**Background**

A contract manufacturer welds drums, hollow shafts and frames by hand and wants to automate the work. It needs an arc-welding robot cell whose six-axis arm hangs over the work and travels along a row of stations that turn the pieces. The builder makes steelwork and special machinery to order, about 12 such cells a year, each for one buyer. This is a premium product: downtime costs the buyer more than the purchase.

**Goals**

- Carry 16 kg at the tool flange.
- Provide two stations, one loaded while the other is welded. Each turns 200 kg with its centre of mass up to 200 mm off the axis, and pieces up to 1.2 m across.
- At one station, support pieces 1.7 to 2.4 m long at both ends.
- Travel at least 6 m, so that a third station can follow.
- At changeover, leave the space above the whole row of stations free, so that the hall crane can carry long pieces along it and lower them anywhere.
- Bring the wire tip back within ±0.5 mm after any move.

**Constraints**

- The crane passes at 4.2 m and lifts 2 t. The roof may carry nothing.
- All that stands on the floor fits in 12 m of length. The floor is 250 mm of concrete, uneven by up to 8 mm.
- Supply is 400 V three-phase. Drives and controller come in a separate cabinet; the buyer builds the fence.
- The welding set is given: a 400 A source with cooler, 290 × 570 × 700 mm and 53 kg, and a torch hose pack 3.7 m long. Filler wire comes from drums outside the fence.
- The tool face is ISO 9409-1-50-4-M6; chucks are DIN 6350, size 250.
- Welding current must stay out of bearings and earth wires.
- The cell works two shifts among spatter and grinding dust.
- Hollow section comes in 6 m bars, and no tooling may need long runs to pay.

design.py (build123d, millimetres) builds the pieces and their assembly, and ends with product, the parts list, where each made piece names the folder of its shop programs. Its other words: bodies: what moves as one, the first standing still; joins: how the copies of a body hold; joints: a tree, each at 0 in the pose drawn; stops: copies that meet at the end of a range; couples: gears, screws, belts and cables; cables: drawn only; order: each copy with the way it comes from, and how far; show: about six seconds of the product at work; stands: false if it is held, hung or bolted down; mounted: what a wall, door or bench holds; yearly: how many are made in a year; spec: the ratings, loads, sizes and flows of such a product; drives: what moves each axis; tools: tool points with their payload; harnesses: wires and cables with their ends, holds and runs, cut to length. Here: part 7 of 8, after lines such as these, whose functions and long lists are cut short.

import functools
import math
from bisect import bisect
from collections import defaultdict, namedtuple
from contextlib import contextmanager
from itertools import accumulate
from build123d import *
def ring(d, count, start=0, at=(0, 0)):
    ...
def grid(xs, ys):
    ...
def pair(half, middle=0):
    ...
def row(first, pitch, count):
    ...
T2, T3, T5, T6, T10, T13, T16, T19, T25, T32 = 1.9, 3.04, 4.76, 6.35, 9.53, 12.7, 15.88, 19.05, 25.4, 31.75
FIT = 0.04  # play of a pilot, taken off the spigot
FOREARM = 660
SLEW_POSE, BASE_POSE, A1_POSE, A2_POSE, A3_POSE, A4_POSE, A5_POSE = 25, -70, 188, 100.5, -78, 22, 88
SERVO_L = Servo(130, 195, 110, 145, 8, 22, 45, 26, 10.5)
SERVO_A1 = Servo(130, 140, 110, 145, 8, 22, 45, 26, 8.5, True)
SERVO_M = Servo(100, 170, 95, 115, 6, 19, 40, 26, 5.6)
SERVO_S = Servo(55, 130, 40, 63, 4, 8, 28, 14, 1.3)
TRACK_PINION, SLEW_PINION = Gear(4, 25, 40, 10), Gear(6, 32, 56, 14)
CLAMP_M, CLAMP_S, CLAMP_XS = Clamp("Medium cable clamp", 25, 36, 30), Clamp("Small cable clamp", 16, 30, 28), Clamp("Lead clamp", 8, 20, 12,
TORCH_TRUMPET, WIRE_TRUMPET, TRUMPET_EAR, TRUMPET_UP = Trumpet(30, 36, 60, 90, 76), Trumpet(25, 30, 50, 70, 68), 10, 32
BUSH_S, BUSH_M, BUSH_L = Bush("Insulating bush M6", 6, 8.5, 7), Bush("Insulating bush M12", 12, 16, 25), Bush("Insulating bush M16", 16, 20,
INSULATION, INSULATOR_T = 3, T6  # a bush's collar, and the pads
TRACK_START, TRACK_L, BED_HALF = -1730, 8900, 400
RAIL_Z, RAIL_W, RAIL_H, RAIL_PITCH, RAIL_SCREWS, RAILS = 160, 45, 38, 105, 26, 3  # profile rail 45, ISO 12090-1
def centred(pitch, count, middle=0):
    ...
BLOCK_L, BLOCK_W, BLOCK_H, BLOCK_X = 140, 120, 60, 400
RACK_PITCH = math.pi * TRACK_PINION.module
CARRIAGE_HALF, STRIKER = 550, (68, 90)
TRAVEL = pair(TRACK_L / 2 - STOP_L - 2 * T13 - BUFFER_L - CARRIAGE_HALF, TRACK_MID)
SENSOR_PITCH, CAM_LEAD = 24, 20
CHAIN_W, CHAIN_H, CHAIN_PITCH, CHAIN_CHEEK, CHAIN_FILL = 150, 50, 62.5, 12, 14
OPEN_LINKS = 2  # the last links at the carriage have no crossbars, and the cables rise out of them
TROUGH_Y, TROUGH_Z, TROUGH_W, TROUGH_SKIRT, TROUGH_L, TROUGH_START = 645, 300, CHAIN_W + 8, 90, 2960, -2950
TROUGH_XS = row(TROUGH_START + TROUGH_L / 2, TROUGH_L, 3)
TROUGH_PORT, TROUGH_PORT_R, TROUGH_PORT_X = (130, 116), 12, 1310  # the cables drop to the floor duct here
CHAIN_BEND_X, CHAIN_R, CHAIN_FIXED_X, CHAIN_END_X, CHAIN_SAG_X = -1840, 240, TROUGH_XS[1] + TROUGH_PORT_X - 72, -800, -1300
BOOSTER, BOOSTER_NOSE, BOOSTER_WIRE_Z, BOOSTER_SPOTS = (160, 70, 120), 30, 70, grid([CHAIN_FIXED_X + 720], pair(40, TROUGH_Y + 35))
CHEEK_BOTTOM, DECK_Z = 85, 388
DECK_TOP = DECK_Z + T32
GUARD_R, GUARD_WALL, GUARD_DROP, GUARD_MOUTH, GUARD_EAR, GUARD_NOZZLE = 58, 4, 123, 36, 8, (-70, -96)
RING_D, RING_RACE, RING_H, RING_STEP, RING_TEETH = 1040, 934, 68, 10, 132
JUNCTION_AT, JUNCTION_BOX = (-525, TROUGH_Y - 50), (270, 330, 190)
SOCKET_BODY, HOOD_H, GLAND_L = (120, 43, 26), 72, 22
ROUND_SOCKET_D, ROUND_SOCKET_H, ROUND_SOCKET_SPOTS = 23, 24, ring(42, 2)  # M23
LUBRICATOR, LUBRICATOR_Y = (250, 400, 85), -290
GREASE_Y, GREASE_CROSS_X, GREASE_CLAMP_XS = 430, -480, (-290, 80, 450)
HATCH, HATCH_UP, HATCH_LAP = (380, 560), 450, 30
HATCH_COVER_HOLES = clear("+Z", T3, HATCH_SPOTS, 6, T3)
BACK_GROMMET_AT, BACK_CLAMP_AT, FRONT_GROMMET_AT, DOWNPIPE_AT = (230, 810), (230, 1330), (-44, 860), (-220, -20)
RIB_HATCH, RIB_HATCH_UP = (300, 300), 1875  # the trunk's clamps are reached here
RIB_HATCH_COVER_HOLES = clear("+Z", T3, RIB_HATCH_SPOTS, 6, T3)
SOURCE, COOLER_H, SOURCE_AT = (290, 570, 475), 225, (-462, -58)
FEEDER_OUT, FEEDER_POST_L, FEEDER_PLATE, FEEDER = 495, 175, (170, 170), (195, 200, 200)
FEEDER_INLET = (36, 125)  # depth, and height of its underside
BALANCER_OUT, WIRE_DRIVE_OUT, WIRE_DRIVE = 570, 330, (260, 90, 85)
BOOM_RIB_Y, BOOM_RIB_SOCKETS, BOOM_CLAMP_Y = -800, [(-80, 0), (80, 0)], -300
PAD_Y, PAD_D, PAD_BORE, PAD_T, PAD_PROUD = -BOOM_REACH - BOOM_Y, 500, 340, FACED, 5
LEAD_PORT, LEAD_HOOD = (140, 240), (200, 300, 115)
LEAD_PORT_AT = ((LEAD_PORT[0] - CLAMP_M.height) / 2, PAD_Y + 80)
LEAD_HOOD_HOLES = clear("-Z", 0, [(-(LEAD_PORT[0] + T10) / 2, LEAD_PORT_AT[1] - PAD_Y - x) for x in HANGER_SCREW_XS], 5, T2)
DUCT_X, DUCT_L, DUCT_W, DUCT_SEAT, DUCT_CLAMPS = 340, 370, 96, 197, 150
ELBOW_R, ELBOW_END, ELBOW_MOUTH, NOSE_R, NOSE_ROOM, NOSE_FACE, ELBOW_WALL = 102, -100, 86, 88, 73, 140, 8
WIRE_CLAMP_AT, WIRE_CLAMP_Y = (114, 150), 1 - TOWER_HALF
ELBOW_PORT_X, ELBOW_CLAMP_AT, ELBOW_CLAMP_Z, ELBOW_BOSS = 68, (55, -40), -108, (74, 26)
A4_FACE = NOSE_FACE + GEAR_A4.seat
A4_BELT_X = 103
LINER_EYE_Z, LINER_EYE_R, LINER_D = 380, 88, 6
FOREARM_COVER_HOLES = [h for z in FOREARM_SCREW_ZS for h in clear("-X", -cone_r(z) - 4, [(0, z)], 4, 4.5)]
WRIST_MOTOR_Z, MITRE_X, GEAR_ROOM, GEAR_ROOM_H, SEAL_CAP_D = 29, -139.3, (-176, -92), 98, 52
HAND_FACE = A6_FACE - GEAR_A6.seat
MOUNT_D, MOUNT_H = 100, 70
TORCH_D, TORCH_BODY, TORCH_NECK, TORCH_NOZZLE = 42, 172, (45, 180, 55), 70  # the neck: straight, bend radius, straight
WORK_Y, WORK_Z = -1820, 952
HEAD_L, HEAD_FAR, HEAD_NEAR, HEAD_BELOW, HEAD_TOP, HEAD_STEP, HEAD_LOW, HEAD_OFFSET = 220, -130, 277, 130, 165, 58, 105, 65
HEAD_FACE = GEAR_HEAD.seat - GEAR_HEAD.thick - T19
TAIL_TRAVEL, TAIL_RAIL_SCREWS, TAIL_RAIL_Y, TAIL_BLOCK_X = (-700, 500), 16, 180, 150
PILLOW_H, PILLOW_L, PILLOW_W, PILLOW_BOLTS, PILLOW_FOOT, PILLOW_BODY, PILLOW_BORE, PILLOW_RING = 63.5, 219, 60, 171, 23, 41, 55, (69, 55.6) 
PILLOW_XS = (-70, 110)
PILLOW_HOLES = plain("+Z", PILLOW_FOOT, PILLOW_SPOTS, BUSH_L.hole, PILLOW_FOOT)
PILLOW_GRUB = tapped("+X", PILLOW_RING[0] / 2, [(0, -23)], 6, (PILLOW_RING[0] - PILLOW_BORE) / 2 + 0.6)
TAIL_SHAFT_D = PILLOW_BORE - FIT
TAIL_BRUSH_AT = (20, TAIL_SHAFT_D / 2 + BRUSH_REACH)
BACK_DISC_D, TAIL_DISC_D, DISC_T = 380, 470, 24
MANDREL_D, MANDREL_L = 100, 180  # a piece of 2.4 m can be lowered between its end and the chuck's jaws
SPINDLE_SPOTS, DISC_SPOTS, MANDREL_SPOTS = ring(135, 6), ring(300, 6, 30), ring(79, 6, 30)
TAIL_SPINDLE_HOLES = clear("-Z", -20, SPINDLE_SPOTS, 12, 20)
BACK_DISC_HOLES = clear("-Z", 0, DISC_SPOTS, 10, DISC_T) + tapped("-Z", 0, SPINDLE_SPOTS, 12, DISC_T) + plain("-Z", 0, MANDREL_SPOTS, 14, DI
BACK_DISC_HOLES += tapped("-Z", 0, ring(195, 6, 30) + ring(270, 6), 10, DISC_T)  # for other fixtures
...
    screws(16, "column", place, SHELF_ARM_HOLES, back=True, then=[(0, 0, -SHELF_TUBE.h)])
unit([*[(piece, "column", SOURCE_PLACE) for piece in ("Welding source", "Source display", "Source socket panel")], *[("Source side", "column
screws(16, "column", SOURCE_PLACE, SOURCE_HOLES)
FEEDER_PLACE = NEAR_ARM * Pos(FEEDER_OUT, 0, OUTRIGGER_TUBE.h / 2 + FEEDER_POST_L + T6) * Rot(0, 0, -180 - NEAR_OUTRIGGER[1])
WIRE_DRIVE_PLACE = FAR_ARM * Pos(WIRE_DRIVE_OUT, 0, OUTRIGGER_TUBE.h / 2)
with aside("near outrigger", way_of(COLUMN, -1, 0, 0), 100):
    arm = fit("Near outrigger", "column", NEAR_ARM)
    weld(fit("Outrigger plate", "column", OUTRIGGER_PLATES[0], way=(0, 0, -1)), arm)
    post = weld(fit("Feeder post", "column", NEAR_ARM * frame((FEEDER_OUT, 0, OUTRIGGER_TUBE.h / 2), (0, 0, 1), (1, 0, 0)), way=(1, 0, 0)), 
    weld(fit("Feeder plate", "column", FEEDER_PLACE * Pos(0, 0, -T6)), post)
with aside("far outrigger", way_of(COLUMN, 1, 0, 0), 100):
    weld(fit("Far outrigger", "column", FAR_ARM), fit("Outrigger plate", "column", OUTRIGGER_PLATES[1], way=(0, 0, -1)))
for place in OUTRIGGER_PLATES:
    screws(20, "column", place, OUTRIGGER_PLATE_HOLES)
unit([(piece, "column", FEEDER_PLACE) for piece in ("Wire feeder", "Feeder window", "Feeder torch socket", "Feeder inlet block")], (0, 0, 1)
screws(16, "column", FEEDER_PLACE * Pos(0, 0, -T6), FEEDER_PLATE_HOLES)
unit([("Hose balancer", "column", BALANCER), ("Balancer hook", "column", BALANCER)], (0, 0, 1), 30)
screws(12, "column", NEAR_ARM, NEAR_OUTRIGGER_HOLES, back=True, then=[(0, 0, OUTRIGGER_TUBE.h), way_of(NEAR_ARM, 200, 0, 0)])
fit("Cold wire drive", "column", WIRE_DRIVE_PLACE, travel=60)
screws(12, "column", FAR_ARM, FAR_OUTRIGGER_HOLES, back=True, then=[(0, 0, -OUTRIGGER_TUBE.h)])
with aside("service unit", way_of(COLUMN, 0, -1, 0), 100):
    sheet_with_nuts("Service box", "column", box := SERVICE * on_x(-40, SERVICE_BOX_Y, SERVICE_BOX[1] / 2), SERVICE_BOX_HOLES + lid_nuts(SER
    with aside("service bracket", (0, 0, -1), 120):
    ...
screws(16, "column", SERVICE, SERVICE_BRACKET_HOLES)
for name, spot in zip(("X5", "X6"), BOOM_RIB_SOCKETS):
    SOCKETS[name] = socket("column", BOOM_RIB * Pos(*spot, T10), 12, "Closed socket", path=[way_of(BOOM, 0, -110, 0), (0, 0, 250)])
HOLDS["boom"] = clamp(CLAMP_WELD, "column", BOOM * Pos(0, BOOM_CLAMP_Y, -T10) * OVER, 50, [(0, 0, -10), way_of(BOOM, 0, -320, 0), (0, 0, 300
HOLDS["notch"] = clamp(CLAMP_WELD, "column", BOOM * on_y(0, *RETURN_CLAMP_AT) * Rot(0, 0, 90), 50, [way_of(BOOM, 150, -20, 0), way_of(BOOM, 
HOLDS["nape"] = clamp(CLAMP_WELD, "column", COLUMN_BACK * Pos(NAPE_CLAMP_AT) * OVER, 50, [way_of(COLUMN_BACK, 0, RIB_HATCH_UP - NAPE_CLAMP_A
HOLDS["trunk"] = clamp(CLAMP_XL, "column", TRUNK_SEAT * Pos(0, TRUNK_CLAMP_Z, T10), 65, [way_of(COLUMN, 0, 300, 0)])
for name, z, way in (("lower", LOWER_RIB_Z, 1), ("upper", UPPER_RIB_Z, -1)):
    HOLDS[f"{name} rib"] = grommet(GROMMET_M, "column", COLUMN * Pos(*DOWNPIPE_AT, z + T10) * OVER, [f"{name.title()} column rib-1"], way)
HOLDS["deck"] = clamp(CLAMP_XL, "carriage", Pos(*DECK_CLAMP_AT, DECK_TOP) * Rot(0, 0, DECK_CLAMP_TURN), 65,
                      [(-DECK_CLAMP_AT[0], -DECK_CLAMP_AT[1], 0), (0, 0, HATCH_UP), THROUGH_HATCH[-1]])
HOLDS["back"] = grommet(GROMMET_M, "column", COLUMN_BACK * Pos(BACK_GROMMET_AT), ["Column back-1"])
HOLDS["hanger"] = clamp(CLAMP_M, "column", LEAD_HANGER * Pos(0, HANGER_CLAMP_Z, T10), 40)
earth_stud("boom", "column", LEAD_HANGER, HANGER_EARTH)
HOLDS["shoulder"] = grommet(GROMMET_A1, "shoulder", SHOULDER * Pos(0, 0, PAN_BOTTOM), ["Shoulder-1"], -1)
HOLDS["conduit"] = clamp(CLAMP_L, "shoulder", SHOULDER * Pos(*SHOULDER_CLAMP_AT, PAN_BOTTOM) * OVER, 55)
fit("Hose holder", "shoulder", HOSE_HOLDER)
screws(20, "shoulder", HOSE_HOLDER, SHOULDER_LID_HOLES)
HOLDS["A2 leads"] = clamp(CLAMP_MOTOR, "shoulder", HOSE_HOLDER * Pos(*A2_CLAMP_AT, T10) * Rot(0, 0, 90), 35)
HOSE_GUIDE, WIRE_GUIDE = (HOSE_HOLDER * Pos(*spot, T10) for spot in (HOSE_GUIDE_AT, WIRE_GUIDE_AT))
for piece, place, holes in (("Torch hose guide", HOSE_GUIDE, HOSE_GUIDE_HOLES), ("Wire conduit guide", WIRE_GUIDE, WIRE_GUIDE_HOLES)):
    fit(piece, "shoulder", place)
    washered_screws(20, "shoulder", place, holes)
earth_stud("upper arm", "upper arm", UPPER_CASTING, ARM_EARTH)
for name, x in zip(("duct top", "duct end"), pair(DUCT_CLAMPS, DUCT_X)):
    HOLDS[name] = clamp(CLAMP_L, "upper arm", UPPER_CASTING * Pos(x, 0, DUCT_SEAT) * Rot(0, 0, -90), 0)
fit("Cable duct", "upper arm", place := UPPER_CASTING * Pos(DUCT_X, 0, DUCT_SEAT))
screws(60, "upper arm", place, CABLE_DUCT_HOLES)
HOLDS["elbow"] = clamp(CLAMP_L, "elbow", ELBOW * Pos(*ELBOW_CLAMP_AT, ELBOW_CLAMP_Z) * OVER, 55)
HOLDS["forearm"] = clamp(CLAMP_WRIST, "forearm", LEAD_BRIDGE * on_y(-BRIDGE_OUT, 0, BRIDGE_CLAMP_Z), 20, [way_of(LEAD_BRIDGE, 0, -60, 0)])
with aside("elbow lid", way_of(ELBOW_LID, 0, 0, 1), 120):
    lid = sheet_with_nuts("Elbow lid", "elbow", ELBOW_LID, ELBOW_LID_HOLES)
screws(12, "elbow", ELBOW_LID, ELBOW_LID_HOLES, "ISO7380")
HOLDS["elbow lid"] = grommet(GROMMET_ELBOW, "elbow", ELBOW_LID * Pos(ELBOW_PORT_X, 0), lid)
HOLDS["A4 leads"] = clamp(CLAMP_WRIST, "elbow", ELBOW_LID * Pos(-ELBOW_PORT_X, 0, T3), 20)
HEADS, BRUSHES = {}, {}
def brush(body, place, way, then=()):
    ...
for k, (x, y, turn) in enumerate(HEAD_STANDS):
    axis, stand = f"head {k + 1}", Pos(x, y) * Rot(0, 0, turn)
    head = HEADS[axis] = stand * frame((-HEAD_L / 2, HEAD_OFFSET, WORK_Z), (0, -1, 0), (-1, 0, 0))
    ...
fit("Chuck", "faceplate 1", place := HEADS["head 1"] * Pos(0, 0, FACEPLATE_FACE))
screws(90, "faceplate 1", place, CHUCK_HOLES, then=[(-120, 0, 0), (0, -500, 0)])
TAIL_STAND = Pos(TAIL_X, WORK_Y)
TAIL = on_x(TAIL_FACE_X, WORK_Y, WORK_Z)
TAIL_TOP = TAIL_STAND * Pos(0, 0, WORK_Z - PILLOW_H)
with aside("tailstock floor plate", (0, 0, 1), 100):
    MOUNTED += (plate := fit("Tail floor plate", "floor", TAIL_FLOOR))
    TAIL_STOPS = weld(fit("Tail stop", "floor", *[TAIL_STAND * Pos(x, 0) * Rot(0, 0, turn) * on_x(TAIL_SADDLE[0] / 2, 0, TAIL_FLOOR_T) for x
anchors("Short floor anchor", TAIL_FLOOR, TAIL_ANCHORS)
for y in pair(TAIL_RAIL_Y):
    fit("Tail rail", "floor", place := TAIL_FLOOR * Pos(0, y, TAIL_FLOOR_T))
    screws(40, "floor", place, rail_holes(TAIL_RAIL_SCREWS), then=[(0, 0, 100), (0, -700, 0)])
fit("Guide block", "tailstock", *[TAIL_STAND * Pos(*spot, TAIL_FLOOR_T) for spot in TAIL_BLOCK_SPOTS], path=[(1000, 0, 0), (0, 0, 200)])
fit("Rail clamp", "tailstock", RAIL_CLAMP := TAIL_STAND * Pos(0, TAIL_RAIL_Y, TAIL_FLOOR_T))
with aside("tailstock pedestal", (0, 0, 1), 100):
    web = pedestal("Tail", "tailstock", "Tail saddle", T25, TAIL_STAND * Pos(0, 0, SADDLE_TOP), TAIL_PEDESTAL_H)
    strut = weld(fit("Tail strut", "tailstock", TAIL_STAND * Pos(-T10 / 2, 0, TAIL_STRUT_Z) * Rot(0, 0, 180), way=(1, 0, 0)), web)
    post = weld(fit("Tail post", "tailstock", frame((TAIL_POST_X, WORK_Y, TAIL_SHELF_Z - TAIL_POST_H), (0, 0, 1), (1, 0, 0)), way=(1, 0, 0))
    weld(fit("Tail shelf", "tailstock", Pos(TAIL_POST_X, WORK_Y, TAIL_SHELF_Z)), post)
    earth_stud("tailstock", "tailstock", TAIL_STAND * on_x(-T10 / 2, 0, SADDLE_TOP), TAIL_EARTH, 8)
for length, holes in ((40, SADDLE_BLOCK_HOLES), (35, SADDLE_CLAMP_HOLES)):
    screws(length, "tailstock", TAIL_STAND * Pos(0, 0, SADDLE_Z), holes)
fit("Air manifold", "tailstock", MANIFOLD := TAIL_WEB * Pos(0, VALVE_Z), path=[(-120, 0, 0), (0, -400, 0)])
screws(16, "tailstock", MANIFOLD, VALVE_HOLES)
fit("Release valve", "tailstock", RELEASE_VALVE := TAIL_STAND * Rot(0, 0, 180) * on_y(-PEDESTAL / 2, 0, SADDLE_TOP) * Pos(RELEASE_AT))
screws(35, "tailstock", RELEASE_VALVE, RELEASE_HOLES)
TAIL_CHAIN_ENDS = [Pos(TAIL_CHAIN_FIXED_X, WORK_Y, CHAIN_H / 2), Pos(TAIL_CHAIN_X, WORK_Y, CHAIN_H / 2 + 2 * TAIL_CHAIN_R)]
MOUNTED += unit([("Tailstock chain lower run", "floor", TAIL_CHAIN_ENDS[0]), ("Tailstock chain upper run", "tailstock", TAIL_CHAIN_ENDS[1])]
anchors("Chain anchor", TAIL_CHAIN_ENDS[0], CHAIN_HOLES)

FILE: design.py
screws(10, "tailstock", TAIL_CHAIN_ENDS[1], CHAIN_HOLES, "ISO7380")
fit("Pillow pad", "tailstock", *[TAIL_TOP * Pos(x, 0, -INSULATOR_T) for x in PILLOW_XS])
with aside("tailstock spindle", (0, -1, 0), 450):
    fit("Mandrel", "tail spindle", TAIL * Pos(0, 0, 2 * DISC_T))
    fit("Tail disc", "tail spindle", place := TAIL * Pos(0, 0, DISC_T), way=(0, 0, -1))
    screws(40, "tail spindle", place, TAIL_DISC_HOLES)
    fit("Back disc", "tail spindle", TAIL, way=(0, 0, -1))
    screws(45, "tail spindle", TAIL, BACK_DISC_HOLES[:len(DISC_SPOTS)])
    spindle = fit("Tail spindle", "tail spindle", TAIL, way=(0, 0, -1))
    screws(40, "tail spindle", TAIL, TAIL_SPINDLE_HOLES)
    for x in PILLOW_XS[::-1]:
        unit([("Pillow block housing", "tailstock", TAIL_TOP * Pos(x, 0)), ("Pillow block insert", "tail spindle", place := TAIL_TOP * on_x(x, 0, PILLOW_H))], (-1, 0, 0), 320)
        set_screw(6, "tail spindle", place, *PILLOW_GRUB, TAIL_SHAFT_D)
    for z in COLLAR_ZS:
        fit("Mandrel collar", "tail spindle", place := TAIL * Pos(0, 0, 2 * DISC_T + z), travel=320)
        set_screw(20, "tail spindle", place, *MANDREL_COLLAR_HOLES, MANDREL_D - FIT)
for x in PILLOW_XS:
    insulated_screws(55, BUSH_L, "tailstock", TAIL_TOP * Pos(x, 0), PILLOW_HOLES)
BRUSHES["tailstock"] = brush("tailstock", TAIL_TOP * Pos(TAIL_BRUSH_AT), (0, 1, 0))
foot = fit("Post foot", "floor", Pos(POST_AT))
MOUNTED += foot
weld(fit("Barrier post", "floor", frame((*POST_AT, T25), (0, 0, 1), (1, 0, 0)), way=(1, 0, 0)), foot)
anchors("Short floor anchor", Pos(POST_AT), POST_FOOT_HOLES)

# ---------------------------------------------------------------- lids, once the cables are in
for place in (COLUMN_BACK * Pos(0, HATCH_UP, T10), BOOM * Pos(0, BOOM_RIB_Y)):
    fit("Hatch cover", "column", place, travel=60)
    screws(12, "column", place, HATCH_COVER_HOLES, "ISO7380")
fit("Rib hatch cover", "column", place := COLUMN_BACK * Pos(0, RIB_HATCH_UP, T10), travel=60)
screws(12, "column", place, RIB_HATCH_COVER_HOLES, "ISO7380")
fit("Lead hood", "column", place := BOOM * Pos(*LEAD_PORT_AT, LEAD_HOOD[2]) * OVER, way=(0, 0, -1))
screws(12, "column", place, LEAD_HOOD_HOLES, "ISO7380")
fit("Forearm cover", "forearm", CONE * on_x(0), way=(-1, 0, 0), travel=60)
screws(10, "forearm", CONE * on_x(0), FOREARM_COVER_HOLES, "ISO7380")
fit("Junction lid", "carriage", place := JUNCTION * Pos(0, 0, lid_height(JUNCTION_BOX)) * OVER, way=(0, 0, -1))
screws(6, "carriage", place, lid_holes(JUNCTION_BOX), "ISO7380")


# ================================================================ wiring
# The controller with its main switch, fuses, drivers and stop circuit stands in a cabinet of its own, which is left out; the open ends lead there
#   Servo drivers, 400 V:  rated / peak current: track, slew and A2 6 / 15 A, A1 5 / 15 A, A3 3.2 / 9 A, A4 to A6 1.4 / 4.2 A, by the chain to X1,
#                          on by X7 (track), X3 (slew) and X5 (arm); both headstocks 3.2 / 9 A, by their own cables. A driver gives its peak for 2 s.
#   Brake outputs, 24 V:   0.7 A each at most, in the motor's cable; the stop circuit drops drivers and brakes together.
#   X1, X3 and X5:         six 8-pole modules, 400 V 16 A: three for the phases, one for the earth cores, bridged to the frame's leading contact, and two for the brakes.
#                          The cables' screens end all round in the glands.
#   Resolver inputs:       three twisted pairs a motor, by the chain to X2, on by X8, X4 and X6 (12-pole modules). Each motor's screen has a pin of its own all the way.
#                          The controller counts the motors' turns from the zero holes of each joint.
#   Sensor rail, 24 V:     0.45 A by X2 to the switch board, which has a fuse for the sensor and one for the grease pump. HOME or FAR_END, whichever meets a cam first, tells the end;
#                          IN_TRAVEL opens 70 mm short of either buffer, or when a wire breaks, and drops the stop circuit.
#   Welding fieldbus:      CAN by the chain, X2 and X4 to the source: arc start, gas, wire, cold wire and set values go out, and "arc burns" comes back.
#   Welding stop, 24 V:    the same way. Two channels of the stop circuit cut the source. The collision mount's closed contact comes back by torch, hose pack,
#                          feeder and source, and drops the stop circuit when it opens.
#   Welding mains, 400 V:  16 A behind 3 x 32 A fuses, by the chain, the connector and the inlet to the source, which feeds cooler, feeder and cold wire drive.
#   Welding circuit:       source, feeder, torch, work, faceplate or mandrel; back from the brushes through chain, slew axis and boom notch. It touches no earthed metal.
#   Earth:                 wires of their own to bed, deck, junction box, column, both headstocks and the tailstock, from boom to upper arm, and a core to each motor.
#   Gas and air:           by the chains; gas through source and feeder to the torch, air through the regulator to the spray cup and through the release valve to the rail clamp.
#                          The two wire boosters take their air from the floor duct.
#   Coolant and grease:    from the cooler by the feeder to the torch and back; from the lubricator to the four guide blocks and the track pinion.
PHASES = {SERVO_L: (1.5, 6), SERVO_A1: (1, 5), SERVO_M: (0.75, 3.2), SERVO_S: (0.75, 1.4)}  # mm2 and rated amps
RESOLVER = [("R1", "white"), ("R2", "brown"), ("S1", "green"), ("S3", "yellow"), ("S2", "grey"), ("S4", "pink"), ("SCREEN", "black")]
COLLISION_NETS = [("COLLISION+", "grey"), ("COLLISION-", "pink")]
OUT = (0, 0, 1)
WELD_AMPS = 250  # 400 A for 40% of the time heat a cable as this does without end
SWITCH_NETS = [("+24V", "brown"), ("GND", "blue"), ("HOME", "white"), ("IN_TRAVEL", "black"), ("FAR_END", "grey")]
PUMP_AMPS = 0.35
ARM_AXES = ["A1", "A2", "A3", "A4", "A5", "A6"]
CARRIED = [*ARM_AXES, "slew", "track"]
# The signals behind the resolvers' pins: first pin, cable and cores.
SIGNALS = {"bus": (57, "5x0.25 screened robot cable, twisted pairs", [("BUS SCREEN", "grey"), ("BUS 24V", "red"), ("BUS 0V", "black"), ("CAN_H", "white"), ("CAN_L", "blue")]),
           "stop": (62, "6x0.34 robot cable", [("STOP1+", "white"), ("STOP1-", "brown"), ("STOP2+", "green"), ("STOP2-", "yellow"), *COLLISION_NETS]),
           "switch": (68, "5x0.34 robot cable", SWITCH_NETS)}
SHARED = ["X1", "X2", "X3", "X4", "X5", "X6", "chain", "cabinet"]
HARNESSES = []


def end(on, by, place, at, out, across=(1, 0, 0), **more):
    return {"on": on, "by": by, "at": point(place, *at), "out": way_of(place, *out), "row": way_of(place, *across), **more}


def open_end(at, out):
    return {"by": "open", "at": list(at), "out": list(out)}


def fork(place, at, along):
    return {"at": point(place, *at), "along": way_of(place, *along)}


def held(*names):
    return {name: HOLDS[name] for name in names}


def closed_later(*names):
    """Split clamps and grommets that go on round the laid harness."""
    return {name: HOLDS[name] | {"after": HOLDS[name]["by"]} for name in names}


def hood(name):
    on, place, drawn = SOCKETS[name]
    return {name: end(on, "heavy-duty", place, (0, 0, SOCKET_BODY[2] + HOOD_H + GLAND_L), OUT, drawn=drawn, amps=16, keyed=f"coding pins {name}")}


def earth(name, out, with_stud=False):
    """A ring under an earth stud; with_stud where it is fixed as the stud goes in."""
    stud, place, hole = EARTHS[name]
    return {f"{name} earth": end(stud, "ring M6", place, hole.at, out, hole.out, **({"after": stud} if with_stud else {}))}


def earth_wire(a, b, size="6 mm2 flex"):
    return ["PE", a, b, f"{size} green-yellow", 0]


def insert(name, poles):
    """The spring terminals of six modules on the back of a panel socket, each in two rows."""
    on, place, _ = SOCKETS[name]
    spots = [(x + u, v) for x in centred(14.6, 6) for u, v in grid(pair(3.4), centred(28 / (poles // 2), poles // 2))]
    return {name: end(on, "spring", place, (0, 0, -14), (0, 0, -1), pins={str(k): point(place, *spot, -14) for k, spot in enumerate(spots, 1)})}


def round_insert(name, poles):
    on, place = SOCKETS[name]
    return {name: end(on, "solder", place, (0, 0, -14), (0, 0, -1), pins={str(k): point(place, *spot, -14) for k, spot in enumerate(ring(13, poles), 1)})}


def back_shell(name):
    """A closed socket on the boom's rib; its gland grips the cables."""
    drawn, place, _ = SOCKETS[name]
    return {name: end("Boom rib-1", "heavy-duty", place, (0, 0, -BACK_SHELL - GLAND_L), (0, 0, -1), drawn=drawn, after=drawn, amps=16, keyed=f"coding pins {name}")}

def motor_ends(*axes, **more):
    ends = {}
    for axis in axes:
        m = MOTORS[axis]
        for role, plug, (at, out) in zip(("power", "resolver"), ("M12 power 6", "M12 8") if m.servo is SERVO_S else ("M23 6", "M23 12"), servo_sockets(m.servo)):
            ends[f"{axis} {role}"] = end(m.resolver, plug, m.place, at, out, keyed="numbered sleeve and lead length", **more)
    return ends


def cores(axis, role):
    """Net, colour, mm2 and amps of each wire to a motor's plug."""
    size, amps = PHASES[MOTORS[axis].servo]
    if role == "resolver":
        return [(f"{axis} {net}", colour, 0.14, 0.05) for net, colour in RESOLVER]
    return [*((f"{axis} {net}", colour, size, amps) for net, colour in zip("UVW", ("black", "brown", "grey"))), ("PE", "green-yellow", size, 0),
            (f"{axis} BRAKE+", "red", 0.34, 0.7), (f"{axis} BRAKE-", "blue", 0.34, 0.7)]


def pin(at, axis, role, k):
    if at not in SHARED:
        return str(k + 1 + 6 * ((at, axis) == ("strip", "A6")))
    n = CARRIED.index(axis)
    return str(1 + (7 * n + k if role == "resolver" else [3 * n, 3 * n + 1, 3 * n + 2, 24 + n, 32 + 2 * n, 33 + 2 * n][k]))


def motor_cable(axis, role, a, b, first=0):
    """One screened cable from a to a motor's plug or to the socket b."""
    wires = cores(axis, role)
    kind = f"{len(wires)}x{wires[0][2]} screened robot cable" + ", twisted pairs and drain" * (role == "resolver")
    return {"kind": kind, "from": a, "to": b, "cores": [[net, pin(a, axis, role, first + k), pin(b, axis, role, k), f"{colour} {size} mm2", amps] for k, (net, colour, size, amps) in enumerate(wires)]}


def power_wires(axis, a, b):
    return [[net, *(f"{at}.{pin(at, axis, 'power', k)}" for at in (a, b)), f"{size} mm2 {colour} PTFE 600 V", amps] for k, (net, colour, size, amps) in enumerate(cores(axis, "power"))]


def torsion_cable(axis, b):
    """A motor's PTFE cores in a thin jacket, for the twist of A1."""
    size = PHASES[MOTORS[axis].servo][0]
    return motor_cable(axis, "power", "X5", b) | {"kind": f"6x{size} PTFE robot cable", "d": {0.75: 5.6, 1: 6, 1.5: 6.6}[size]}


def resolver_pairs(axis):
    """Three thin screened pairs; their screens are joined to the drain of the last."""
    whole = motor_cable(axis, "resolver", "X6", f"{axis} resolver")
    return [{**whole, "kind": f"{last - k}x0.14 screened robot cable, twisted pair", "d": 2.2, "cores": whole["cores"][k:last]} for k, last in ((0, 2), (2, 4), (4, 7))]


def signal_cable(name, a, b):
    first, kind, nets = SIGNALS[name]
    return {"kind": kind, "from": a, "to": b, "cores": [[net, *(str(k + (first if at in SHARED else 1)) for at in (a, b)), colour, 0.1 + PUMP_AMPS * (net in ("+24V", "GND"))]
                                                        for k, (net, colour) in enumerate(nets)]}


def straight_cores(nets):
    return [[net, str(k), str(k), colour, *(amps or [0.1])] for k, (net, colour, *amps) in enumerate(nets, 1)]


def mains_cable(a, b, first=1):
    nets = [("L1", "brown", 16), ("L2", "black", 16), ("L3", "grey", 16), ("PE", "green-yellow", 0)]
    return {"kind": "4x6 robot cable", "from": a, "to": b, "cores": [[net, str(k), str(k), colour, amps] for k, (net, colour, amps) in enumerate(nets, first)]}


def weld_cables(net, a, b, size, count=1):
    return [[net, f"{a}.{k + 1}", f"{b}.{k + 1}", f"{size} mm2 black silicone flex", WELD_AMPS / count] for k in range(count)]


def harness(name, after, ends, holds, runs, wires=(), cables=()):
    HARNESSES.append({"name": name, "after": after, "ends": ends, "holds": holds, "runs": runs, "wires": list(wires), "cables": list(cables)})


def run(cover, *via, **more):
    return {"via": list(via), "cover": cover, **more}


def chain_lead(y, run="upper"):
    """Where cables leave the track's energy chain, y off its middle."""
    links = OPEN_LINKS if run == "upper" else 1
    return {"chain": end(f"Energy chain {run} run-1", "lead", CHAIN_ENDS[run == "upper"], (1 - links * CHAIN_PITCH, y, 0), (1, 0, 0), (0, 1, 0), pitch=0.3)}


def hose(a, b, d=6, material="PU"):
    return {"kind": f"{material} hose {d}x{d - 2}", "d": d, "from": a, "to": b}


def chain_cables(role, b):
    return [motor_cable(axis, role, "chain", b) for axis in CARRIED] + [signal_cable(name, "chain", b) for name in SIGNALS if role == "resolver"]


# The four strands of the track's chain, from its fixed end down into the floor duct to the cabinet.
STRANDS = {"welding": -47, "mains": -26, "resolver": -2, "power": 46}
WIRE_STRANDS = (14, 21)
for role, y in STRANDS.items():
    cables = {"welding": [hose("chain", "cabinet")] * 2, "mains": [mains_cable("chain", "cabinet")]}.get(role) or chain_cables(role, "cabinet")
    harness(f"Cabinet {role}", "Energy chain lower run-1", chain_lead(y, "lower") | {"cabinet": open_end((CHAIN_FIXED_X + 110, TROUGH_Y + y, 0), OUT)}, {},
            [run("ties", "chain", 470, [CHAIN_FIXED_X + 65, TROUGH_Y + 0.8 * y, TROUGH_Z], "cabinet")],
            [*weld_cables("WELD-", "chain", "cabinet", 70, 2), *(earth_wire(f"chain.{k}", f"cabinet.{k}") for k in (3, 4))] * (role == "welding"), cables)
# The bundles rise to their hoods in an S, which gives the plugging stroke.
for name, role, length in (("X1", "power", 240), ("X2", "resolver", 225)):
    harness(f"Chain {role}", "@junction box", chain_lead(STRANDS[role]) | hood(name), {}, [run("ties", "chain", length, name)], cables=chain_cables(role, name))
harness("Chain mains", "@junction box", chain_lead(STRANDS["mains"]) | {"connector": end("Mains connector-1", "screw", MAINS * MAINS_AXIS.location, (0, 0, 150), OUT)}, {},
        [run("grey sleeve", "chain", 590, [-820, 622, 620], [-850, 615, 760], [-840, 665, 890], "connector")], cables=[mains_cable("chain", "connector")])

for k, place in enumerate(BOOSTERS, 1):
    harness(f"Booster air {k}", f"Wire booster-{k}",
            {"booster": end(f"Wire booster-{k}", "fitting", place, (BOOSTER[0] / 2, 22, BOOSTER_WIRE_Z + 25), (1, 0, 0), OUT), "floor": open_end(point(place, BOOSTER[0], 22, 0), OUT)}, {},
            [["floor", 145, "booster"]], cables=[hose("floor", "booster")])
harness("Bed earth", "Rack-1", earth("bed", (1, 0, 0)) | {"floor": open_end((TRACK_START + TRACK_L + 30, 460, 3), (0, -1, 0))}, {},
        [["bed earth", 285, "floor"]], [earth_wire("floor.1", "bed earth.1")])
harness("Box earth", "@junction box", earth("strap", (0, 1, 0), True) | earth("box", (0, 0, -1), True), {}, [["strap earth", 235, "box earth"]], [earth_wire("strap earth.1", "box earth.1")])

harness("Box power", "Switch board-1", insert("X1", 8) | insert("X3", 8) | round_insert("X7", 6), {"fork": fork(JUNCTION, (30, -50, 125), (-0.3, -1, 0))},
        [run("ties", "X1", 170, "fork"), run("ties", "fork", 155, "X3"), run("ties", "fork", 170, "X7")],
        [w for axis in CARRIED for w in power_wires(axis, "X1", "X7" if axis == "track" else "X3")])
harness("Box signals", "Switch board-1", insert("X2", 12) | insert("X4", 12) | round_insert("X8", 7) | {"board": {"board": "Switch board-1", "ref": "J1"}},
        {"fork": fork(JUNCTION, (25, 15, 75), (-1, -0.7, 0.2))}, [run("ties", "X2", 120, "fork"), *(run("ties", "fork", length, to) for length, to in ((115, "X4"), (205, "X8"), (125, "board")))],
        cables=[*(motor_cable(axis, "resolver", "X2", "X8" if axis == "track" else "X4") for axis in CARRIED), *(signal_cable(name, "X2", "board" if name == "switch" else "X4") for name in SIGNALS)])

harness("Limit switch", "@junction box", {"switch": end("Limit switch-1", "lead", LIMIT_SWITCH, (28, 15, 3 * SENSOR_PITCH), (0, 0, 1)), "board": {"board": "Switch board-1", "ref": "J2"}}, held("switch entry"),
        [run("red sleeve", "switch", 665, [-735, 445, 360], [-720, 450, 560], [-570, 500, 672], "switch entry"), ["switch entry", 120, "board"]],
        cables=[{"kind": "4x0.34 cable", "from": "switch", "to": "board", "cores": [[net, str(k + 1), str(k + 1), colour, 0.1] for k, (net, colour) in enumerate([("+24V_FUSED", "brown"), *SWITCH_NETS[2:]])]}])

harness("Grease pump", "@junction box", {"pump": end("Lubricator-1", "M12 4", LUBRICATOR_PLACE, (-128, 150, 29), (0, 1, 0)), "board": {"board": "Switch board-1", "ref": "J3"}},
        held("pump entry") | closed_later("pump 1", "pump 2"),
        [run("red sleeve", "pump", 170, "pump 1", 241, "pump 2", 530, [-680, 385, 520], [-600, 470, 715], "pump entry"), ["pump entry", 155, "board"]],
        cables=[{"kind": "2x0.75 cable", "d": 5.6, "from": "pump", "to": "board", "cores": [["+24V_PUMP", "1", "1", "brown", PUMP_AMPS], ["GND", "3", "2", "blue", PUMP_AMPS]]}])

harness("Track motor", "Small cable clamp-2", {name: end(SOCKETS[name][0], by, SOCKETS[name][1], (0, 0, ROUND_SOCKET_H), OUT) for name, by in (("X7", "M23 6"), ("X8", "M23 12"))} | motor_ends("track"),
        held("deck 1", "deck 2") | {"fork": fork(HERE, (575, 610, 860), (0, -0.6, 1))},
        [["X7", 275, "deck 1"], ["X8", 275, "deck 1"], run("braid", "deck 1", 475, "deck 2", 535, "fork"), ["fork", 220, "track power"], ["fork", 250, "track resolver"]],
        cables=[motor_cable("track", "power", "X7", "track power"), motor_cable("track", "resolver", "X8", "track resolver")])

SOURCE_REAR = SOURCE_PLACE * frame((0, SOURCE[1] / 2, 0), (-1, 0, 0), (0, 1, 0))
FEEDER_REAR = FEEDER_PLACE * frame((0, FEEDER[1] / 2, 0), (-1, 0, 0), (0, 1, 0))
harness("Column", "@service unit",
        chain_lead(STRANDS["welding"]) | hood("X3") | hood("X4") | back_shell("X5") | back_shell("X6") | motor_ends("slew") | earth("deck", (0, 1, 0)) | earth("column", (0, 1, 0))
        | {"inlet": end("Mains inlet-1", "screw", MAINS, (0, -40, 25), (0, -1, 0)), "mains": end("Welding source-1", "screw", SOURCE_REAR, (-60, 150, 0), OUT),
           "bus": end("Welding source-1", "M12 5", SOURCE_REAR, (40, 175, 0), OUT), "stop": end("Welding source-1", "M12 8", SOURCE_REAR, (40, 135, 0), OUT),
           "gas": end("Welding source-1", "fitting", SOURCE_REAR, (-20, 150, 0), OUT), "air": end("Air regulator-1", "fitting", REGULATOR, (-21, 0, 24), (-1, 0, 0), (0, 1, 0)),
           "return": end("Source socket panel-1", "screw", SOURCE_PLACE, (-70, -SOURCE[1] / 2 - 45, SOURCE[2] - 228), (0, -1, 0))},
        held("front") | closed_later("deck", "notch", "trunk", "nape", "boom", "upper rib", "lower rib", "back")
        | {"deck fork": fork(HERE, (-590, 270, 470), (0, -1, 0)), "top fork": fork(COLUMN, (0, 0, 1850), OUT),
           "foot fork": fork(COLUMN, (*DOWNPIPE_AT, 800), (0, 0, -1)), "source fork": fork(SOURCE_REAR, (-40, 150, 110), (0.3, 0, -1))},
        [run("blue sleeve", "chain", 580, [-810, 598, 560], [-735, 560, 550], [-630, 420, 495], "deck fork"), run("braid", "X3", 250, "deck fork"), run("braid", "X4", 270, "deck fork"), run("red sleeve", "inlet", 545, "deck fork"),
         run("braid", "deck fork", 355, [-520, 135, 446], "deck", 2250, [-60, 16, 520], [0, 0, 760], "trunk", 110, "top fork"),
         run("braid", "top fork", 295, "nape", 920, point(COLUMN, 0, -360, 2270), "boom"), run("ties", "boom", 480, "X5"), run("ties", "boom", 480, "X6"),
         run("sleeve", "top fork", 720, point(COLUMN, -40, -330, 2130), "notch", 1440, *(point(COLUMN, *p) for p in ((-385, -410, 1950), (-345, -385, 1300), (-400, -500, 930))), "return"),
         run("braid", "top fork", 290, "upper rib", 825, "lower rib", 105, "foot fork"), ["foot fork", 640, "slew power"], ["foot fork", 610, "slew resolver"], ["foot fork", 395, "front", 77, "air"],
         run("braid", "foot fork", 260, "back", 250, "source fork"), *(["source fork", length, to] for length, to in ((115, "mains"), (125, "gas"), (130, "bus"), (130, "stop"))),
         ["deck fork", 165, "deck earth"], ["foot fork", 185, "column earth"]],
        [*weld_cables("WELD-", "chain", "return", 70, 2), earth_wire("chain.3", "deck earth.1"), earth_wire("chain.4", "column earth.1")],
        [*(motor_cable(axis, role, a, b) for axis in ARM_AXES for role, a, b in (("power", "X3", "X5"), ("resolver", "X4", "X6"))),
         motor_cable("slew", "power", "X3", "slew power"), motor_cable("slew", "resolver", "X4", "slew resolver"), mains_cable("inlet", "mains"),
         signal_cable("bus", "X4", "bus"), signal_cable("stop", "X4", "stop"), hose("chain", "gas"), hose("chain", "air")])

FEEDER_INLETS = FEEDER_PLACE * Pos(0, (FEEDER[1] + FEEDER_INLET[0]) / 2, FEEDER_INLET[1]) * OVER
# Each lead: its unit, its ends' kind, its place on the back of source or cooler, its place under the feeder's inlet block, and its two free lengths.
PACKAGE = {"current": ("Welding source-1", "screw", (-70, 330), 0, (182, 175)), "control": ("Welding source-1", "M17 7", (-35, 330), 28, (145, 125)),
           "gas": ("Welding source-1", "fitting", (-100, 330), 54, (195, 185)),
           "flow": ("Cooler-1", "fitting", (10, -40), -26, (505, 185)), "return": ("Cooler-1", "fitting", (35, -40), -50, (510, 190))}
harness("Feeder hose package", "Wire feeder-1",
        {f"source {role}": end(on, by, SOURCE_REAR, (*spot, 0), OUT) for role, (on, by, spot, _, _) in PACKAGE.items()}
        | {f"feeder {role}": end("Feeder inlet block-1", by, FEEDER_INLETS, (x, 0, 0), OUT) for role, (_, by, _, x, _) in PACKAGE.items()},
        held("back clamp") | {"source fork": fork(SOURCE_REAR, (-75, 370, 170), (-0.2, 0.7, 1)), "feeder fork": fork(FEEDER_INLETS, (10, -12, 170), (0.2, -0.2, 1))},
        [*([f"{name} {role}", length, f"{name} fork"] for role, lead in PACKAGE.items() for name, length in zip(("source", "feeder"), lead[-1])),
         run("sleeve", "source fork", 405, "back clamp", 1010, point(COLUMN, -330, 200, 1480), point(COLUMN, -640, -150, 1470), "feeder fork")],
        weld_cables("WELD+", "source current", "feeder current", 95),
        [{"kind": "7x0.75 screened cable", "from": "source control", "to": "feeder control",
          "cores": straight_cores([("FEED 42V", "red", 4), ("FEED 0V", "blue", 4), ("LINK+", "green"), ("LINK-", "yellow"), ("ARC SENSE", "white"), *COLLISION_NETS])},
         *(hose(f"source {role}", f"feeder {role}", d) for role, d in (("gas", 6), ("flow", 8), ("return", 8)))])
harness("Cold wire lead", "Cold wire drive-1",
        {"source": end("Welding source-1", "M12 5", SOURCE_REAR, (-120, 380, 0), OUT), "drive": end("Cold wire drive-1", "M12 5", WIRE_DRIVE_PLACE, (10 - WIRE_DRIVE[0] / 2, 0, 52), (-1, 0, 0), OUT)},
        held("lead 1", "lead 2", "lead 3"), [["source", 285, "lead 1", 372, "lead 2", 630, point(COLUMN, 345, 205, 1055), point(COLUMN, 365, 90, 1110),
                                              "lead 3", 490, point(WIRE_DRIVE_PLACE, -235, 75, 10), "drive"]],
        cables=[{"kind": "5x0.75 screened cable", "from": "source", "to": "drive", "amps": 3}])
harness("Collision lead", "Torch body-1",
        {"mount": end("Collision mount-1", "screw", TOOL, (0, -MOUNT_D / 2, 42), (0, -1, 0)), "torch": end("Torch body-1", "screw", TORCH_PLACE, (0, -TORCH_D / 2, 45), (0, -1, 0))}, {},
        [["mount", 140, "torch"]], cables=[{"kind": "2x0.25 cable", "from": "mount", "to": "torch", "cores": straight_cores(COLLISION_NETS)}])
harness("Spray air", "@service unit",
        {"regulator": end("Air regulator-1", "fitting", REGULATOR, (21, 0, 24), (1, 0, 0), (0, 1, 0)), "cup": end("Spray cup-1", "fitting", SPRAY_CUP, (0, 13, 12), (0, 1, 0))}, {},
        [["regulator", 235, point(REGULATOR, 80, 85, 48), "cup"]], cables=[hose("regulator", "cup")])
# The lubricator's outlets: where each lies, and the way it looks.
GREASE_OUTLETS = {k: ((-CARRIAGE_HALF - 1, y, DECK_Z - 20), (1, 0, 0), OUT) for k, y in enumerate(row(LUBRICATOR_Y + 170, -20, 3), 3)}
GREASE_OUTLETS |= {k: ((-CARRIAGE_HALF - back, 10 - GREASE_Y, DECK_TOP + 12 - LUBRICATOR[2]), (0, 0, -1)) for k, back in ((1, 44), (2, 14))}


def grease_ends(k, x, y):
    """An outlet of the lubricator, and the nipple on the outer end of the guide block toward x and y."""
    return {f"outlet {k}": end("Lubricator-1", "fitting", HERE, *GREASE_OUTLETS[k]),
            f"block {k}": end(f"Guide block-{k}", "fitting", HERE, (x * (BLOCK_X + BLOCK_L / 2), y * (BED_HALF + 46), RAIL_Z), (x, 0, 0), OUT)}


def grease_lines(*blocks):
    return [hose(f"outlet {k}", f"block {k}", 4, "PA") for k in blocks]


harness("Grease line 1", "Lubricator-1", grease_ends(1, -1, -1), {}, [["outlet 1", 275, [-535, -446, 275], "block 1"]], cables=grease_lines(1))
harness("Grease line 2", "Lubricator-1", grease_ends(2, 1, -1), held("front 1", "front 2", "front 3"),
        [["outlet 2", 335, "front 1", 371, "front 2", 371, "front 3", 290, "block 2"]], cables=grease_lines(2))
harness("Rear grease lines", "Lubricator-1",
        grease_ends(3, -1, 1) | grease_ends(4, 1, 1)
        | {"outlet 5": end("Lubricator-1", "fitting", HERE, *GREASE_OUTLETS[5]), "nozzle": end("Pinion guard-1", "fitting", GUARD, (GUARD_NOZZLE[0], 0, GUARD_NOZZLE[1]), (-1, 0, 0), OUT, after="Pinion guard-1")},
        held("cross 1", "cross 2", "rear 1", "rear 2", "rear 3"),
        [["outlet 3", 160, "cross 1"], ["outlet 4", 180, "cross 1"], ["outlet 5", 205, "cross 1"], run("ties", "cross 1", 321, "cross 2"), ["cross 2", 325, [-515, 450, 290], "block 3"],
         run("ties", "cross 2", 250, "rear 1", 371, "rear 2", 371, "rear 3"), ["rear 3", 290, "block 4"], ["rear 3", 190, "nozzle"]], cables=[*grease_lines(3, 4), hose("outlet 5", "nozzle", 4, "PA")])

# Outside the castings the phases run in jacketed cables, which the plugs' glands grip. The wrist's jackets end inside the elbow, and loose cores take the twist of A4.
# Each motor: its last hold, the free lengths of its two leads, and their way.
MOTOR_LEADS = {"A1": ("shoulder", (375, 400), point(A1_MOTOR, -100, 130, -130), point(A1_MOTOR, -45, 205, -130)), "A2": ("A2 leads", (245, 235), point(SHOULDER, 285, -290, -400)),
               "A3": ("elbow", (265, 240), point(ELBOW, 40, -190, -120)), "A4": ("A4 leads", (250, 275), point(ELBOW, -130, -75, 130)),
               **{axis: ("forearm", (275, 280), *(point(CONE, x, y, way * z) for x, y, z in ((408, -40, 16), (370, -42, 33), (275, -45, 30), (255, -25, 29)))) for axis, way in (("A5", 1), ("A6", -1))}}
# The wrist's plugs get their housings at the forearm's hatch, once the cores are through the bore of A4.
harness("Arm", HOLDS["back"]["by"], hood("X5") | hood("X6") | motor_ends("A1", "A2", "A4") | motor_ends("A3", after="@elbow lid") | motor_ends(*WRIST_SIDES, fitted_in_place=True)
        | earth("boom", (1, -0.6, 0), True) | earth("upper arm", (-1, 0, 0), True)
        | {"strip": {"by": "strip", "body": "elbow", **fork(ELBOW, (ELBOW_PORT_X, ELBOW_END + 35, 0), (0, 1, 0))}},
        closed_later("hanger", "shoulder", "A2 leads", "conduit", "duct top", "duct end", "elbow", "A4 leads", "elbow lid", "forearm") | {"fork": fork(BOOM, (20, PAD_Y + 170, -40), (0, -0.7, 1))},
        [run("braid", "X5", 290, "fork"), run("braid", "X6", 275, "fork"), run("sleeve", "shoulder", 120, "conduit"),
         run("braid", "fork", 290, point(BOOM, 5, PAD_Y + 60, 85), "hanger", 660, point(BASE, 0, 0, 130), point(BASE, 0, 0, -100), "shoulder"),
         run("sleeve", "shoulder", 500, point(SHOULDER, 30, -150, -400), "A2 leads"),
         run("conduit 29", "conduit", 540, point(SHOULDER, 110, 225, -280), point(SHOULDER, 255, 235, -390), "duct top", 2 * DUCT_CLAMPS, "duct end", 590,
             point(UPPER, 700, 240, 60), point(ELBOW, 10, 150, -160), "elbow"),
         *(run("sleeve", hold, length, *way, f"{axis} {role}") for axis, (hold, lengths, *way) in MOTOR_LEADS.items() for role, length in zip(("power", "resolver"), lengths)),
         run("sleeve", "elbow", 235, point(ELBOW, 70, -145, -70), "elbow lid"), run("sleeve", "elbow", 255, point(ELBOW, -30, -112, -115), "A4 leads"),
         run("braid", "elbow lid", 37, "strip", 388, point(ELBOW, 68, -35, 0), point(ELBOW, 95, 0, 0), point(CONE, 200, 0, 0), "forearm"), ["boom earth", 95, "hanger"], ["duct top", 190, "upper arm earth"]],
        [*(w for axis in WRIST_SIDES for w in power_wires(axis, "strip", f"{axis} power")), earth_wire("boom earth.1", "upper arm earth.1", "1.5 mm2 PTFE")],
        [*(torsion_cable(axis, "strip" if axis in WRIST_SIDES else f"{axis} power") for axis in ARM_AXES),
         *(c for axis in ARM_AXES for c in (resolver_pairs(axis) if axis in WRIST_SIDES else [motor_cable(axis, "resolver", "X6", f"{axis} resolver")]))])

STOUT_EARTH = "16 mm2 flex"
FLOOR_WAYS = [(870, [1990, -1900, 130], (2380, -1900, 14), (-1, 0, 0.15)), (1080, [3040, -1810, 140], (2780, -1300, 14), (0.4, -1, 0.25))]  # length, a point, the floor duct
for k, ((axis, head), (length, bend, *duct)) in enumerate(zip(HEADS.items(), FLOOR_WAYS)):
    harness(f"Headstock {k + 1}", f"Current brush-{k + 1}",
            motor_ends(axis) | earth(axis, (-1, 0, 0)) | {"brush": end(f"Current brush-{k + 1}", "screw", BRUSHES[axis], (-13, 0, 35), (-1, 0, 0), OUT), "floor": open_end(*duct)},
            held(axis) | {"motor fork": fork(head, (0, 90, -HEAD_L - 60), (0.6, -1, 0)), "fork": fork(head, (HEAD_OFFSET, -270, -HEAD_L), (0, -1, 0.7))},
            [[f"{axis} power", 205, "motor fork"], [f"{axis} resolver", 190, "motor fork"], run("ties", "motor fork", 420, point(head, 100, -60, -HEAD_L - 50), "fork"),
             ["brush", 780, point(head, -150, 70, 15), point(head, -150, -130, -130), "fork"], [f"{axis} earth", 340, point(head, 180, -185, -HEAD_L - 25), "fork"],
             run("ties", "fork", 192, axis), run("sleeve", axis, length, bend, "floor")],
            [*weld_cables("WELD-", "floor", "brush", 120), earth_wire("floor.15", f"{axis} earth.1", STOUT_EARTH)],
            [motor_cable(axis, "power", "floor", f"{axis} power", 1), motor_cable(axis, "resolver", "floor", f"{axis} resolver", 7)])


def tail_chain_end(by, y, run="upper"):
    return {"chain": end(f"Tailstock chain {run} run-1", by, TAIL_CHAIN_ENDS[run == "upper"], (1 - CHAIN_PITCH, y, 0), (1, 0, 0), (0, 1, 0))}


harness("Tailstock supply", "Tailstock chain lower run-1", tail_chain_end("lead", 0, "lower") | {"floor": open_end((TAIL_CHAIN_FIXED_X + 90, WORK_Y + 260, 14), (0, -1, 0))}, {},
        [run("ties", "chain", 355, "floor")], [*weld_cables("WELD-", "chain", "floor", 95), earth_wire("chain.2", "floor.2", STOUT_EARTH)], [hose("chain", "floor")] * 2)
harness("Tailstock return", "Current brush-3", tail_chain_end("lead", 45) | {"brush": end("Current brush-3", "screw", BRUSHES["tailstock"], (0, 12, 30), (0, 1, 0))}, {},
        [["chain", 655, point(TAIL_TOP, -140, 180, -190), point(TAIL_TOP, 0, 235, -50), "brush"]], weld_cables("WELD-", "chain", "brush", 95))
harness("Tailstock earth", "Current brush-3", tail_chain_end("lead", -45) | earth("tailstock", (0, 1, 0), True), {},
        [["chain", 515, [-870, WORK_Y - 65, 640], "tailstock earth"]], [earth_wire("chain.1", "tailstock earth.1", STOUT_EARTH)])
for k, (y, port, sag, length) in enumerate(((-15, -22, 470, 620), (15, 22, 560, 440))):
    harness(f"Fixture air {k + 1}", "Tailstock chain upper run-1", tail_chain_end("fitting", y) | {"port": end("Air manifold-1", "fitting", MANIFOLD, (-14, port, 80), OUT)}, {},
            [run("white sleeve", "chain", length, [-900, WORK_Y + 3 * y, sag + 60], [-880, WORK_Y + 2 * y, sag], "port")], cables=[hose("chain", "port")])
harness("Valve air", "Release valve-1", {"port": end("Air manifold-1", "fitting", MANIFOLD, (-14, 135, 30), (0, 1, 0)), "valve": end("Release valve-1", "fitting", RELEASE_VALVE, (0, 36, 20), OUT)}, {},
        [["port", 365, *(point(RELEASE_VALVE, *p) for p in ((70, 70, -40), (50, 45, 65))), "valve"]], cables=[hose("port", "valve")])
harness("Clamp air", "Release valve-1", {"valve": end("Release valve-1", "fitting", RELEASE_VALVE, (0, -36, 20), OUT), "clamp": end("Rail clamp-1", "fitting", RAIL_CLAMP, (0, BLOCK_W / 2, 45), (0, 1, 0))}, {},
        [["valve", 725, *(point(TAIL_STAND, *p) for p in ((-60, 170, 600), (-10, 280, 140))), "clamp"]], cables=[hose("valve", "clamp")])


def through(body, place, at, way):
    return [[body, point(place, *at), way_of(place, *way)]]


def led(*spots):
    return [[body, list(at), list(way)] for body, at, way in spots]


# The first is the 3.7 m hose pack that comes with the torch: wire liner, current, gas, coolant and the collision signal in one sheath.
# It slides in its trumpet on the shoulder, so the bight below pays out as A1 turns away from the feeder
# The second is the rubber stay that carries this bight from the elbow.
# The others guide wire. The cold wire runs from its drive over the barrier post to its own trumpet, to the clamp on the elbow, and on through the forearm's eye to the arc.
# Feeder and cold wire drive get theirs through the chain, from the boosters at its fixed end.
STAY_AT, STAY_WAY = (340, -1210, 1825), (-0.15, 1, 0)
CONDUITS = [
    {"d": TORCH_TRUMPET.hose, "finish": "black rubber", "through": through("column", FEEDER_PLACE, (0, -FEEDER[1] / 2 - 40, FEEDER[2] / 2), (0, -1, 0))
        + led(("column", (-335, -1095, 2430), (0.6, -1, -0.1)), ("column", (-130, -1390, 2485), (1, -1, 0.5)), ("column", (-10, -1480, 2550), (1, -0.6, 0.5)),
              ("shoulder", (215, -1540, 2640), (1, 0, 0.3)), ("shoulder", (550, -1425, 2615), (1, 0.9, -0.9)))
        + through("shoulder", HOSE_GUIDE, (0, 0, TRUMPET_UP), (0, -1, 0))
        + led(("shoulder", (545, -1305, 2255), (-0.6, 0.4, -1)), ("upper arm", (405, -1215, 1935), (-0.5, 0.2, -1)), ("elbow", (255, -1175, 1715), (-0.8, 0, -1)),
              ("elbow", (150, -1190, 1580), (-0.9, -0.3, -1)), ("elbow", (-90, -1315, 1440), (-1, -0.7, -0.1)), ("forearm", (-230, -1600, 1515), (0.2, -1, 0.4)),
              ("hand", (-125, -1760, 1540), (1, -0.8, -0.3))) + through("flange", TORCH_PLACE, (0, 0, 0), OUT)},
    {"d": 16, "finish": "black rubber", "through": through("elbow", ELBOW * on_y(WIRE_CLAMP_Y, *WIRE_CLAMP_AT), (0, 0, CLAMP_M.height), OUT) + led(("elbow", STAY_AT, STAY_WAY))},
    {"d": WIRE_TRUMPET.hose, "finish": "black rubber", "through": through("column", WIRE_DRIVE_PLACE, (0, 0, 83), (1, 0, 1))
        + led(("column", (955, -265, 2280), (1, 0.2, -0.5)), ("column", (1345, -280, 1995), (1, -0.4, 0)), ("column", (1530, -375, 2075), (0.7, -0.6, 1)),
              ("column", (1505, -535, 2295), (-0.9, -1, 0.7)), ("column", (1190, -840, 2380), (-1, -1, 0.1)), ("shoulder", (920, -1125, 2420), (-0.7, -1, 0.1)))
        + through("shoulder", WIRE_GUIDE, (0, 0, 0), (0, 0, -1))
        + led(("shoulder", (850, -1500, 2350), (0, -0.8, -1)), ("upper arm", (725, -1535, 2035), (-1, 0, -0.9)), ("elbow", (565, -1545, 1920), (-1, -0.1, -0.6)))
        + through("elbow", HERE, WIRE_CLAMP["at"], way_of(ELBOW, 1, 0, 0))},
    *({"d": LINER_D, "finish": "black plastic", "through": way} for way in (
        *(through("floor", place, (-BOOSTER[0] / 2 - BOOSTER_NOSE, 0, BOOSTER_WIRE_Z), (-1, 0, 0)) + led(("floor", (TROUGH_XS[1] + TROUGH_PORT_X, TROUGH_Y + y, TROUGH_Z), (-1, 0, 0.45)))
          + through("floor", CHAIN_ENDS[0], (-CHAIN_PITCH, y, 0), (-1, 0, 0)) for place, y in zip(BOOSTERS, WIRE_STRANDS)),
        through("carriage", CHAIN_ENDS[1], (-OPEN_LINKS * CHAIN_PITCH, WIRE_STRANDS[0], 0), (1, 0, 0))
        + through("carriage", CHAIN_ENDS[1], (-5, WIRE_STRANDS[0], 260), (-0.2, -0.1, 1)) + through("carriage", HERE, (-1130, 250, 1620), (0, -0.5, 1))
        + through("column", HERE, (-870, -300, 2260), (1, -1, 0.9)) + through("column", FEEDER_REAR, (70, 60, 0), (0, 0, -1)),
        through("carriage", CHAIN_ENDS[1], (-OPEN_LINKS * CHAIN_PITCH, WIRE_STRANDS[1], 0), (1, 0, 0))
        + through("carriage", CHAIN_ENDS[1], (-5, WIRE_STRANDS[1], 260), (-0.2, -0.1, 1)) + through("carriage", HERE, (-1040, 250, 1880), (0.7, -0.2, 1))
        + through("column", COLUMN, (0, 300, 1590), (1, -0.1, 0.1)) + through("column", WIRE_DRIVE_PLACE, (85, WIRE_DRIVE[1] / 2, 50), (0, -1, 0)),
        through("elbow", HERE, WIRE_CLAMP["at"], way_of(ELBOW, 1, 0, 0)) + through("forearm", CONE, (250, -85, 85), (0.7, -0.5, -0.8))
        + through("forearm", CONE, (LINER_EYE_Z, -LINER_EYE_R, 0), (1, 0, 0)) + through("forearm", CONE, (FOREARM - 40, -150, -40), (0.7, -0.1, -1))
        + through("flange", TORCH_PLACE, (0, -150, 110), OUT) + through("flange", NOZZLE * WIRE_TIP.location, (0, 0, WIRE_GUIDE_L), (0, 0, -1)))),
]

# ================================================================ joints and drives
JOINTS, COUPLES = [], []


def hinge(name, on, moves, place, axis=(0, 0, 1), span=None, **more):
    JOINTS.append({"name": name, "type": "hinge", "on": on, "moves": moves, "at": point(place, 0, 0, 0), "axis": way_of(place, *axis), **({"range": span} if span else {}), **more})


def couple(follows, drive, ratio, between, **more):
    COUPLES.append({"follows": follows, "drive": drive, "ratio": ratio, "between": between, **more})


A1_FROM_BOOM = A1_POSE - SLEW_POSE - 270
TORCH_RAISED = {"A3": -30}  # track and column travel only with the torch lifted clear of the positioners

JOINTS.append({"name": "track", "type": "slide", "on": "floor", "moves": "carriage", "at": [0, 0, RAIL_Z], "axis": [1, 0, 0], "range": TRAVEL, "after": TORCH_RAISED})
hinge("slew", "carriage", "column", COLUMN, span=pair(180, -SLEW_POSE), after=TORCH_RAISED)
hinge("A1", "column", "shoulder", A1_GEAR, span=pair(165, -A1_FROM_BOOM))
hinge("A2", "shoulder", "upper arm", UPPER, (0, 1, 0), (-20 - A2_POSE, 155 - A2_POSE))
hinge("A3", "upper arm", "elbow", ELBOW, (0, 1, 0), (-135 - A3_POSE, 95 - A3_POSE))
hinge("A4", "elbow", "forearm", CONE * on_x(A4_FACE), span=pair(180, -A4_POSE))
hinge("A5", "forearm", "hand", KNUCKLE, (0, 1, 0), pair(120, -A5_POSE))
hinge("A6", "hand", "flange", TOOL, span=pair(360))
for k, (axis, head) in enumerate(HEADS.items()):
    hinge(axis, "floor", f"faceplate {k + 1}", head, span=pair(360))
    hinge(f"{axis} input", "floor", f"{axis} input", head * Pos(0, 0, HEAD_FACE) * HEAD_INPUT.location)
JOINTS.append({"name": "tailstock", "type": "slide", "on": "floor", "moves": "tailstock", "at": point(RAIL_CLAMP, 0, 0, RAIL_H / 2), "axis": [1, 0, 0], "range": TAIL_TRAVEL,
               "holds_by": ["Rail clamp-1", "Tail rail-2"], "after": TORCH_RAISED})
hinge("tail spindle", "tailstock", "tail spindle", TAIL)
hinge("track pinion", "carriage", "track pinion", TRACK_GEARBOX_AT)
hinge("slew pinion", "column", "slew pinion", SLEW_GEARBOX_AT)
hinge("A4 input", "elbow", "A4 input", ELBOW * on_x(A4_BELT_X))
hinge("A5 input", "forearm", "A5 input", WRIST * OUTWARD)
hinge("A6 input", "hand", "A6 input", KNUCKLE * on_x(HAND_FACE))
hinge("A6 middle shaft", "hand", "A6 middle shaft", KNUCKLE * on_y(0))
for axis, side in WRIST_SIDES.items():
    hinge(f"{axis} idler", "forearm", f"{axis} idler", SHAFTS[f"{axis} idler"])
    hinge(f"{axis} cross shaft", "forearm", f"{axis} cross shaft", side * Pos(MITRE_X, 0, WRIST_MOTOR_Z) * OUTWARD)
for axis, m in MOTORS.items():
    hinge(f"{axis} rotor", m.body, f"{axis} rotor", m.place)

couple("track pinion", "track", -360 / (RACK_PITCH * TRACK_PINION.teeth), ["Track pinion-1", "Rack-1"])  # it runs on over all eight racks
couple("slew pinion", "slew", -RING_TEETH / SLEW_PINION.teeth, ["Slew pinion-1", "Slewing inner ring-1"])
for axis, follows, drive, ratio in (("track", "rotor", "track pinion", -30), ("slew", "rotor", "slew pinion", -100), ("A1", "rotor", "A1", -120), ("A2", "rotor", "A2", 161),
                                    ("A3", "rotor", "A3", -141), ("A4", "input", "A4", -50), ("A5", "input", "A5", -80), ("A6", "input", "A6", -50),
                                    ("head 1", "input", "head 1", 180), ("head 2", "input", "head 2", 180)):
    couple(f"{axis} {follows}", drive, ratio, [GEARS[axis][2], GEARS[axis][1]], unit=True)
couple("A6 middle shaft", "A6 input", -1, MITRES["hand"])
for axis, follows, drive in (("A4", "rotor", "input"), ("A5", "cross shaft", "input"), ("A6", "cross shaft", "middle shaft"), ("head 1", "rotor", "input"), ("head 2", "rotor", "input")):
    COUPLES.append({"follows": f"{axis} {follows}", "drive": f"{axis} {drive}", "between": BELTS[axis][:2], "belt": BELTS[axis][2]})
for axis in WRIST_SIDES:
    couple(f"{axis} rotor", f"{axis} cross shaft", 1, MITRES[axis])

# Rated and peak effort at the joint, the lesser of what motor and gearing give, and top speed.
RATINGS = {"track": (4300, 8000, 520), "slew": (2800, 5000, 43), "A1": (610, 1800, 165), "A2": (1000, 2500, 150), "A3": (410, 1030, 150),
           "A4": (58, 170, 450), "A5": (42, 96, 450), "A6": (21, 44, 500), "head 1": (540, 1500, 100), "head 2": (540, 1500, 100)}
DRIVES = [{"joint": axis, "by": [MOTORS[axis].stator, MOTORS[axis].rotor], "rated": rated, "peak": peak, "speed": speed, "brake": True, **({"with": "A5"} if axis == "A6" else {})}
          for axis, (rated, peak, speed) in RATINGS.items()]

if __name__ == "__main__":
    assembly = Compound(children=[
        *[place * make_anchor_plate() for place in PLACES["Anchor plate"]],  # Anchor plate
        *[place * make_left_front_beam() for place in PLACES["Left front beam"]],  # Left front beam
        *[place * make_cross_member() for place in PLACES["Cross member"]],  # Cross member
        *[place * make_left_rear_beam() for place in PLACES["Left rear beam"]],  # Left rear beam
        *[place * make_foot_plate() for place in PLACES["Foot plate"]],  # Foot plate
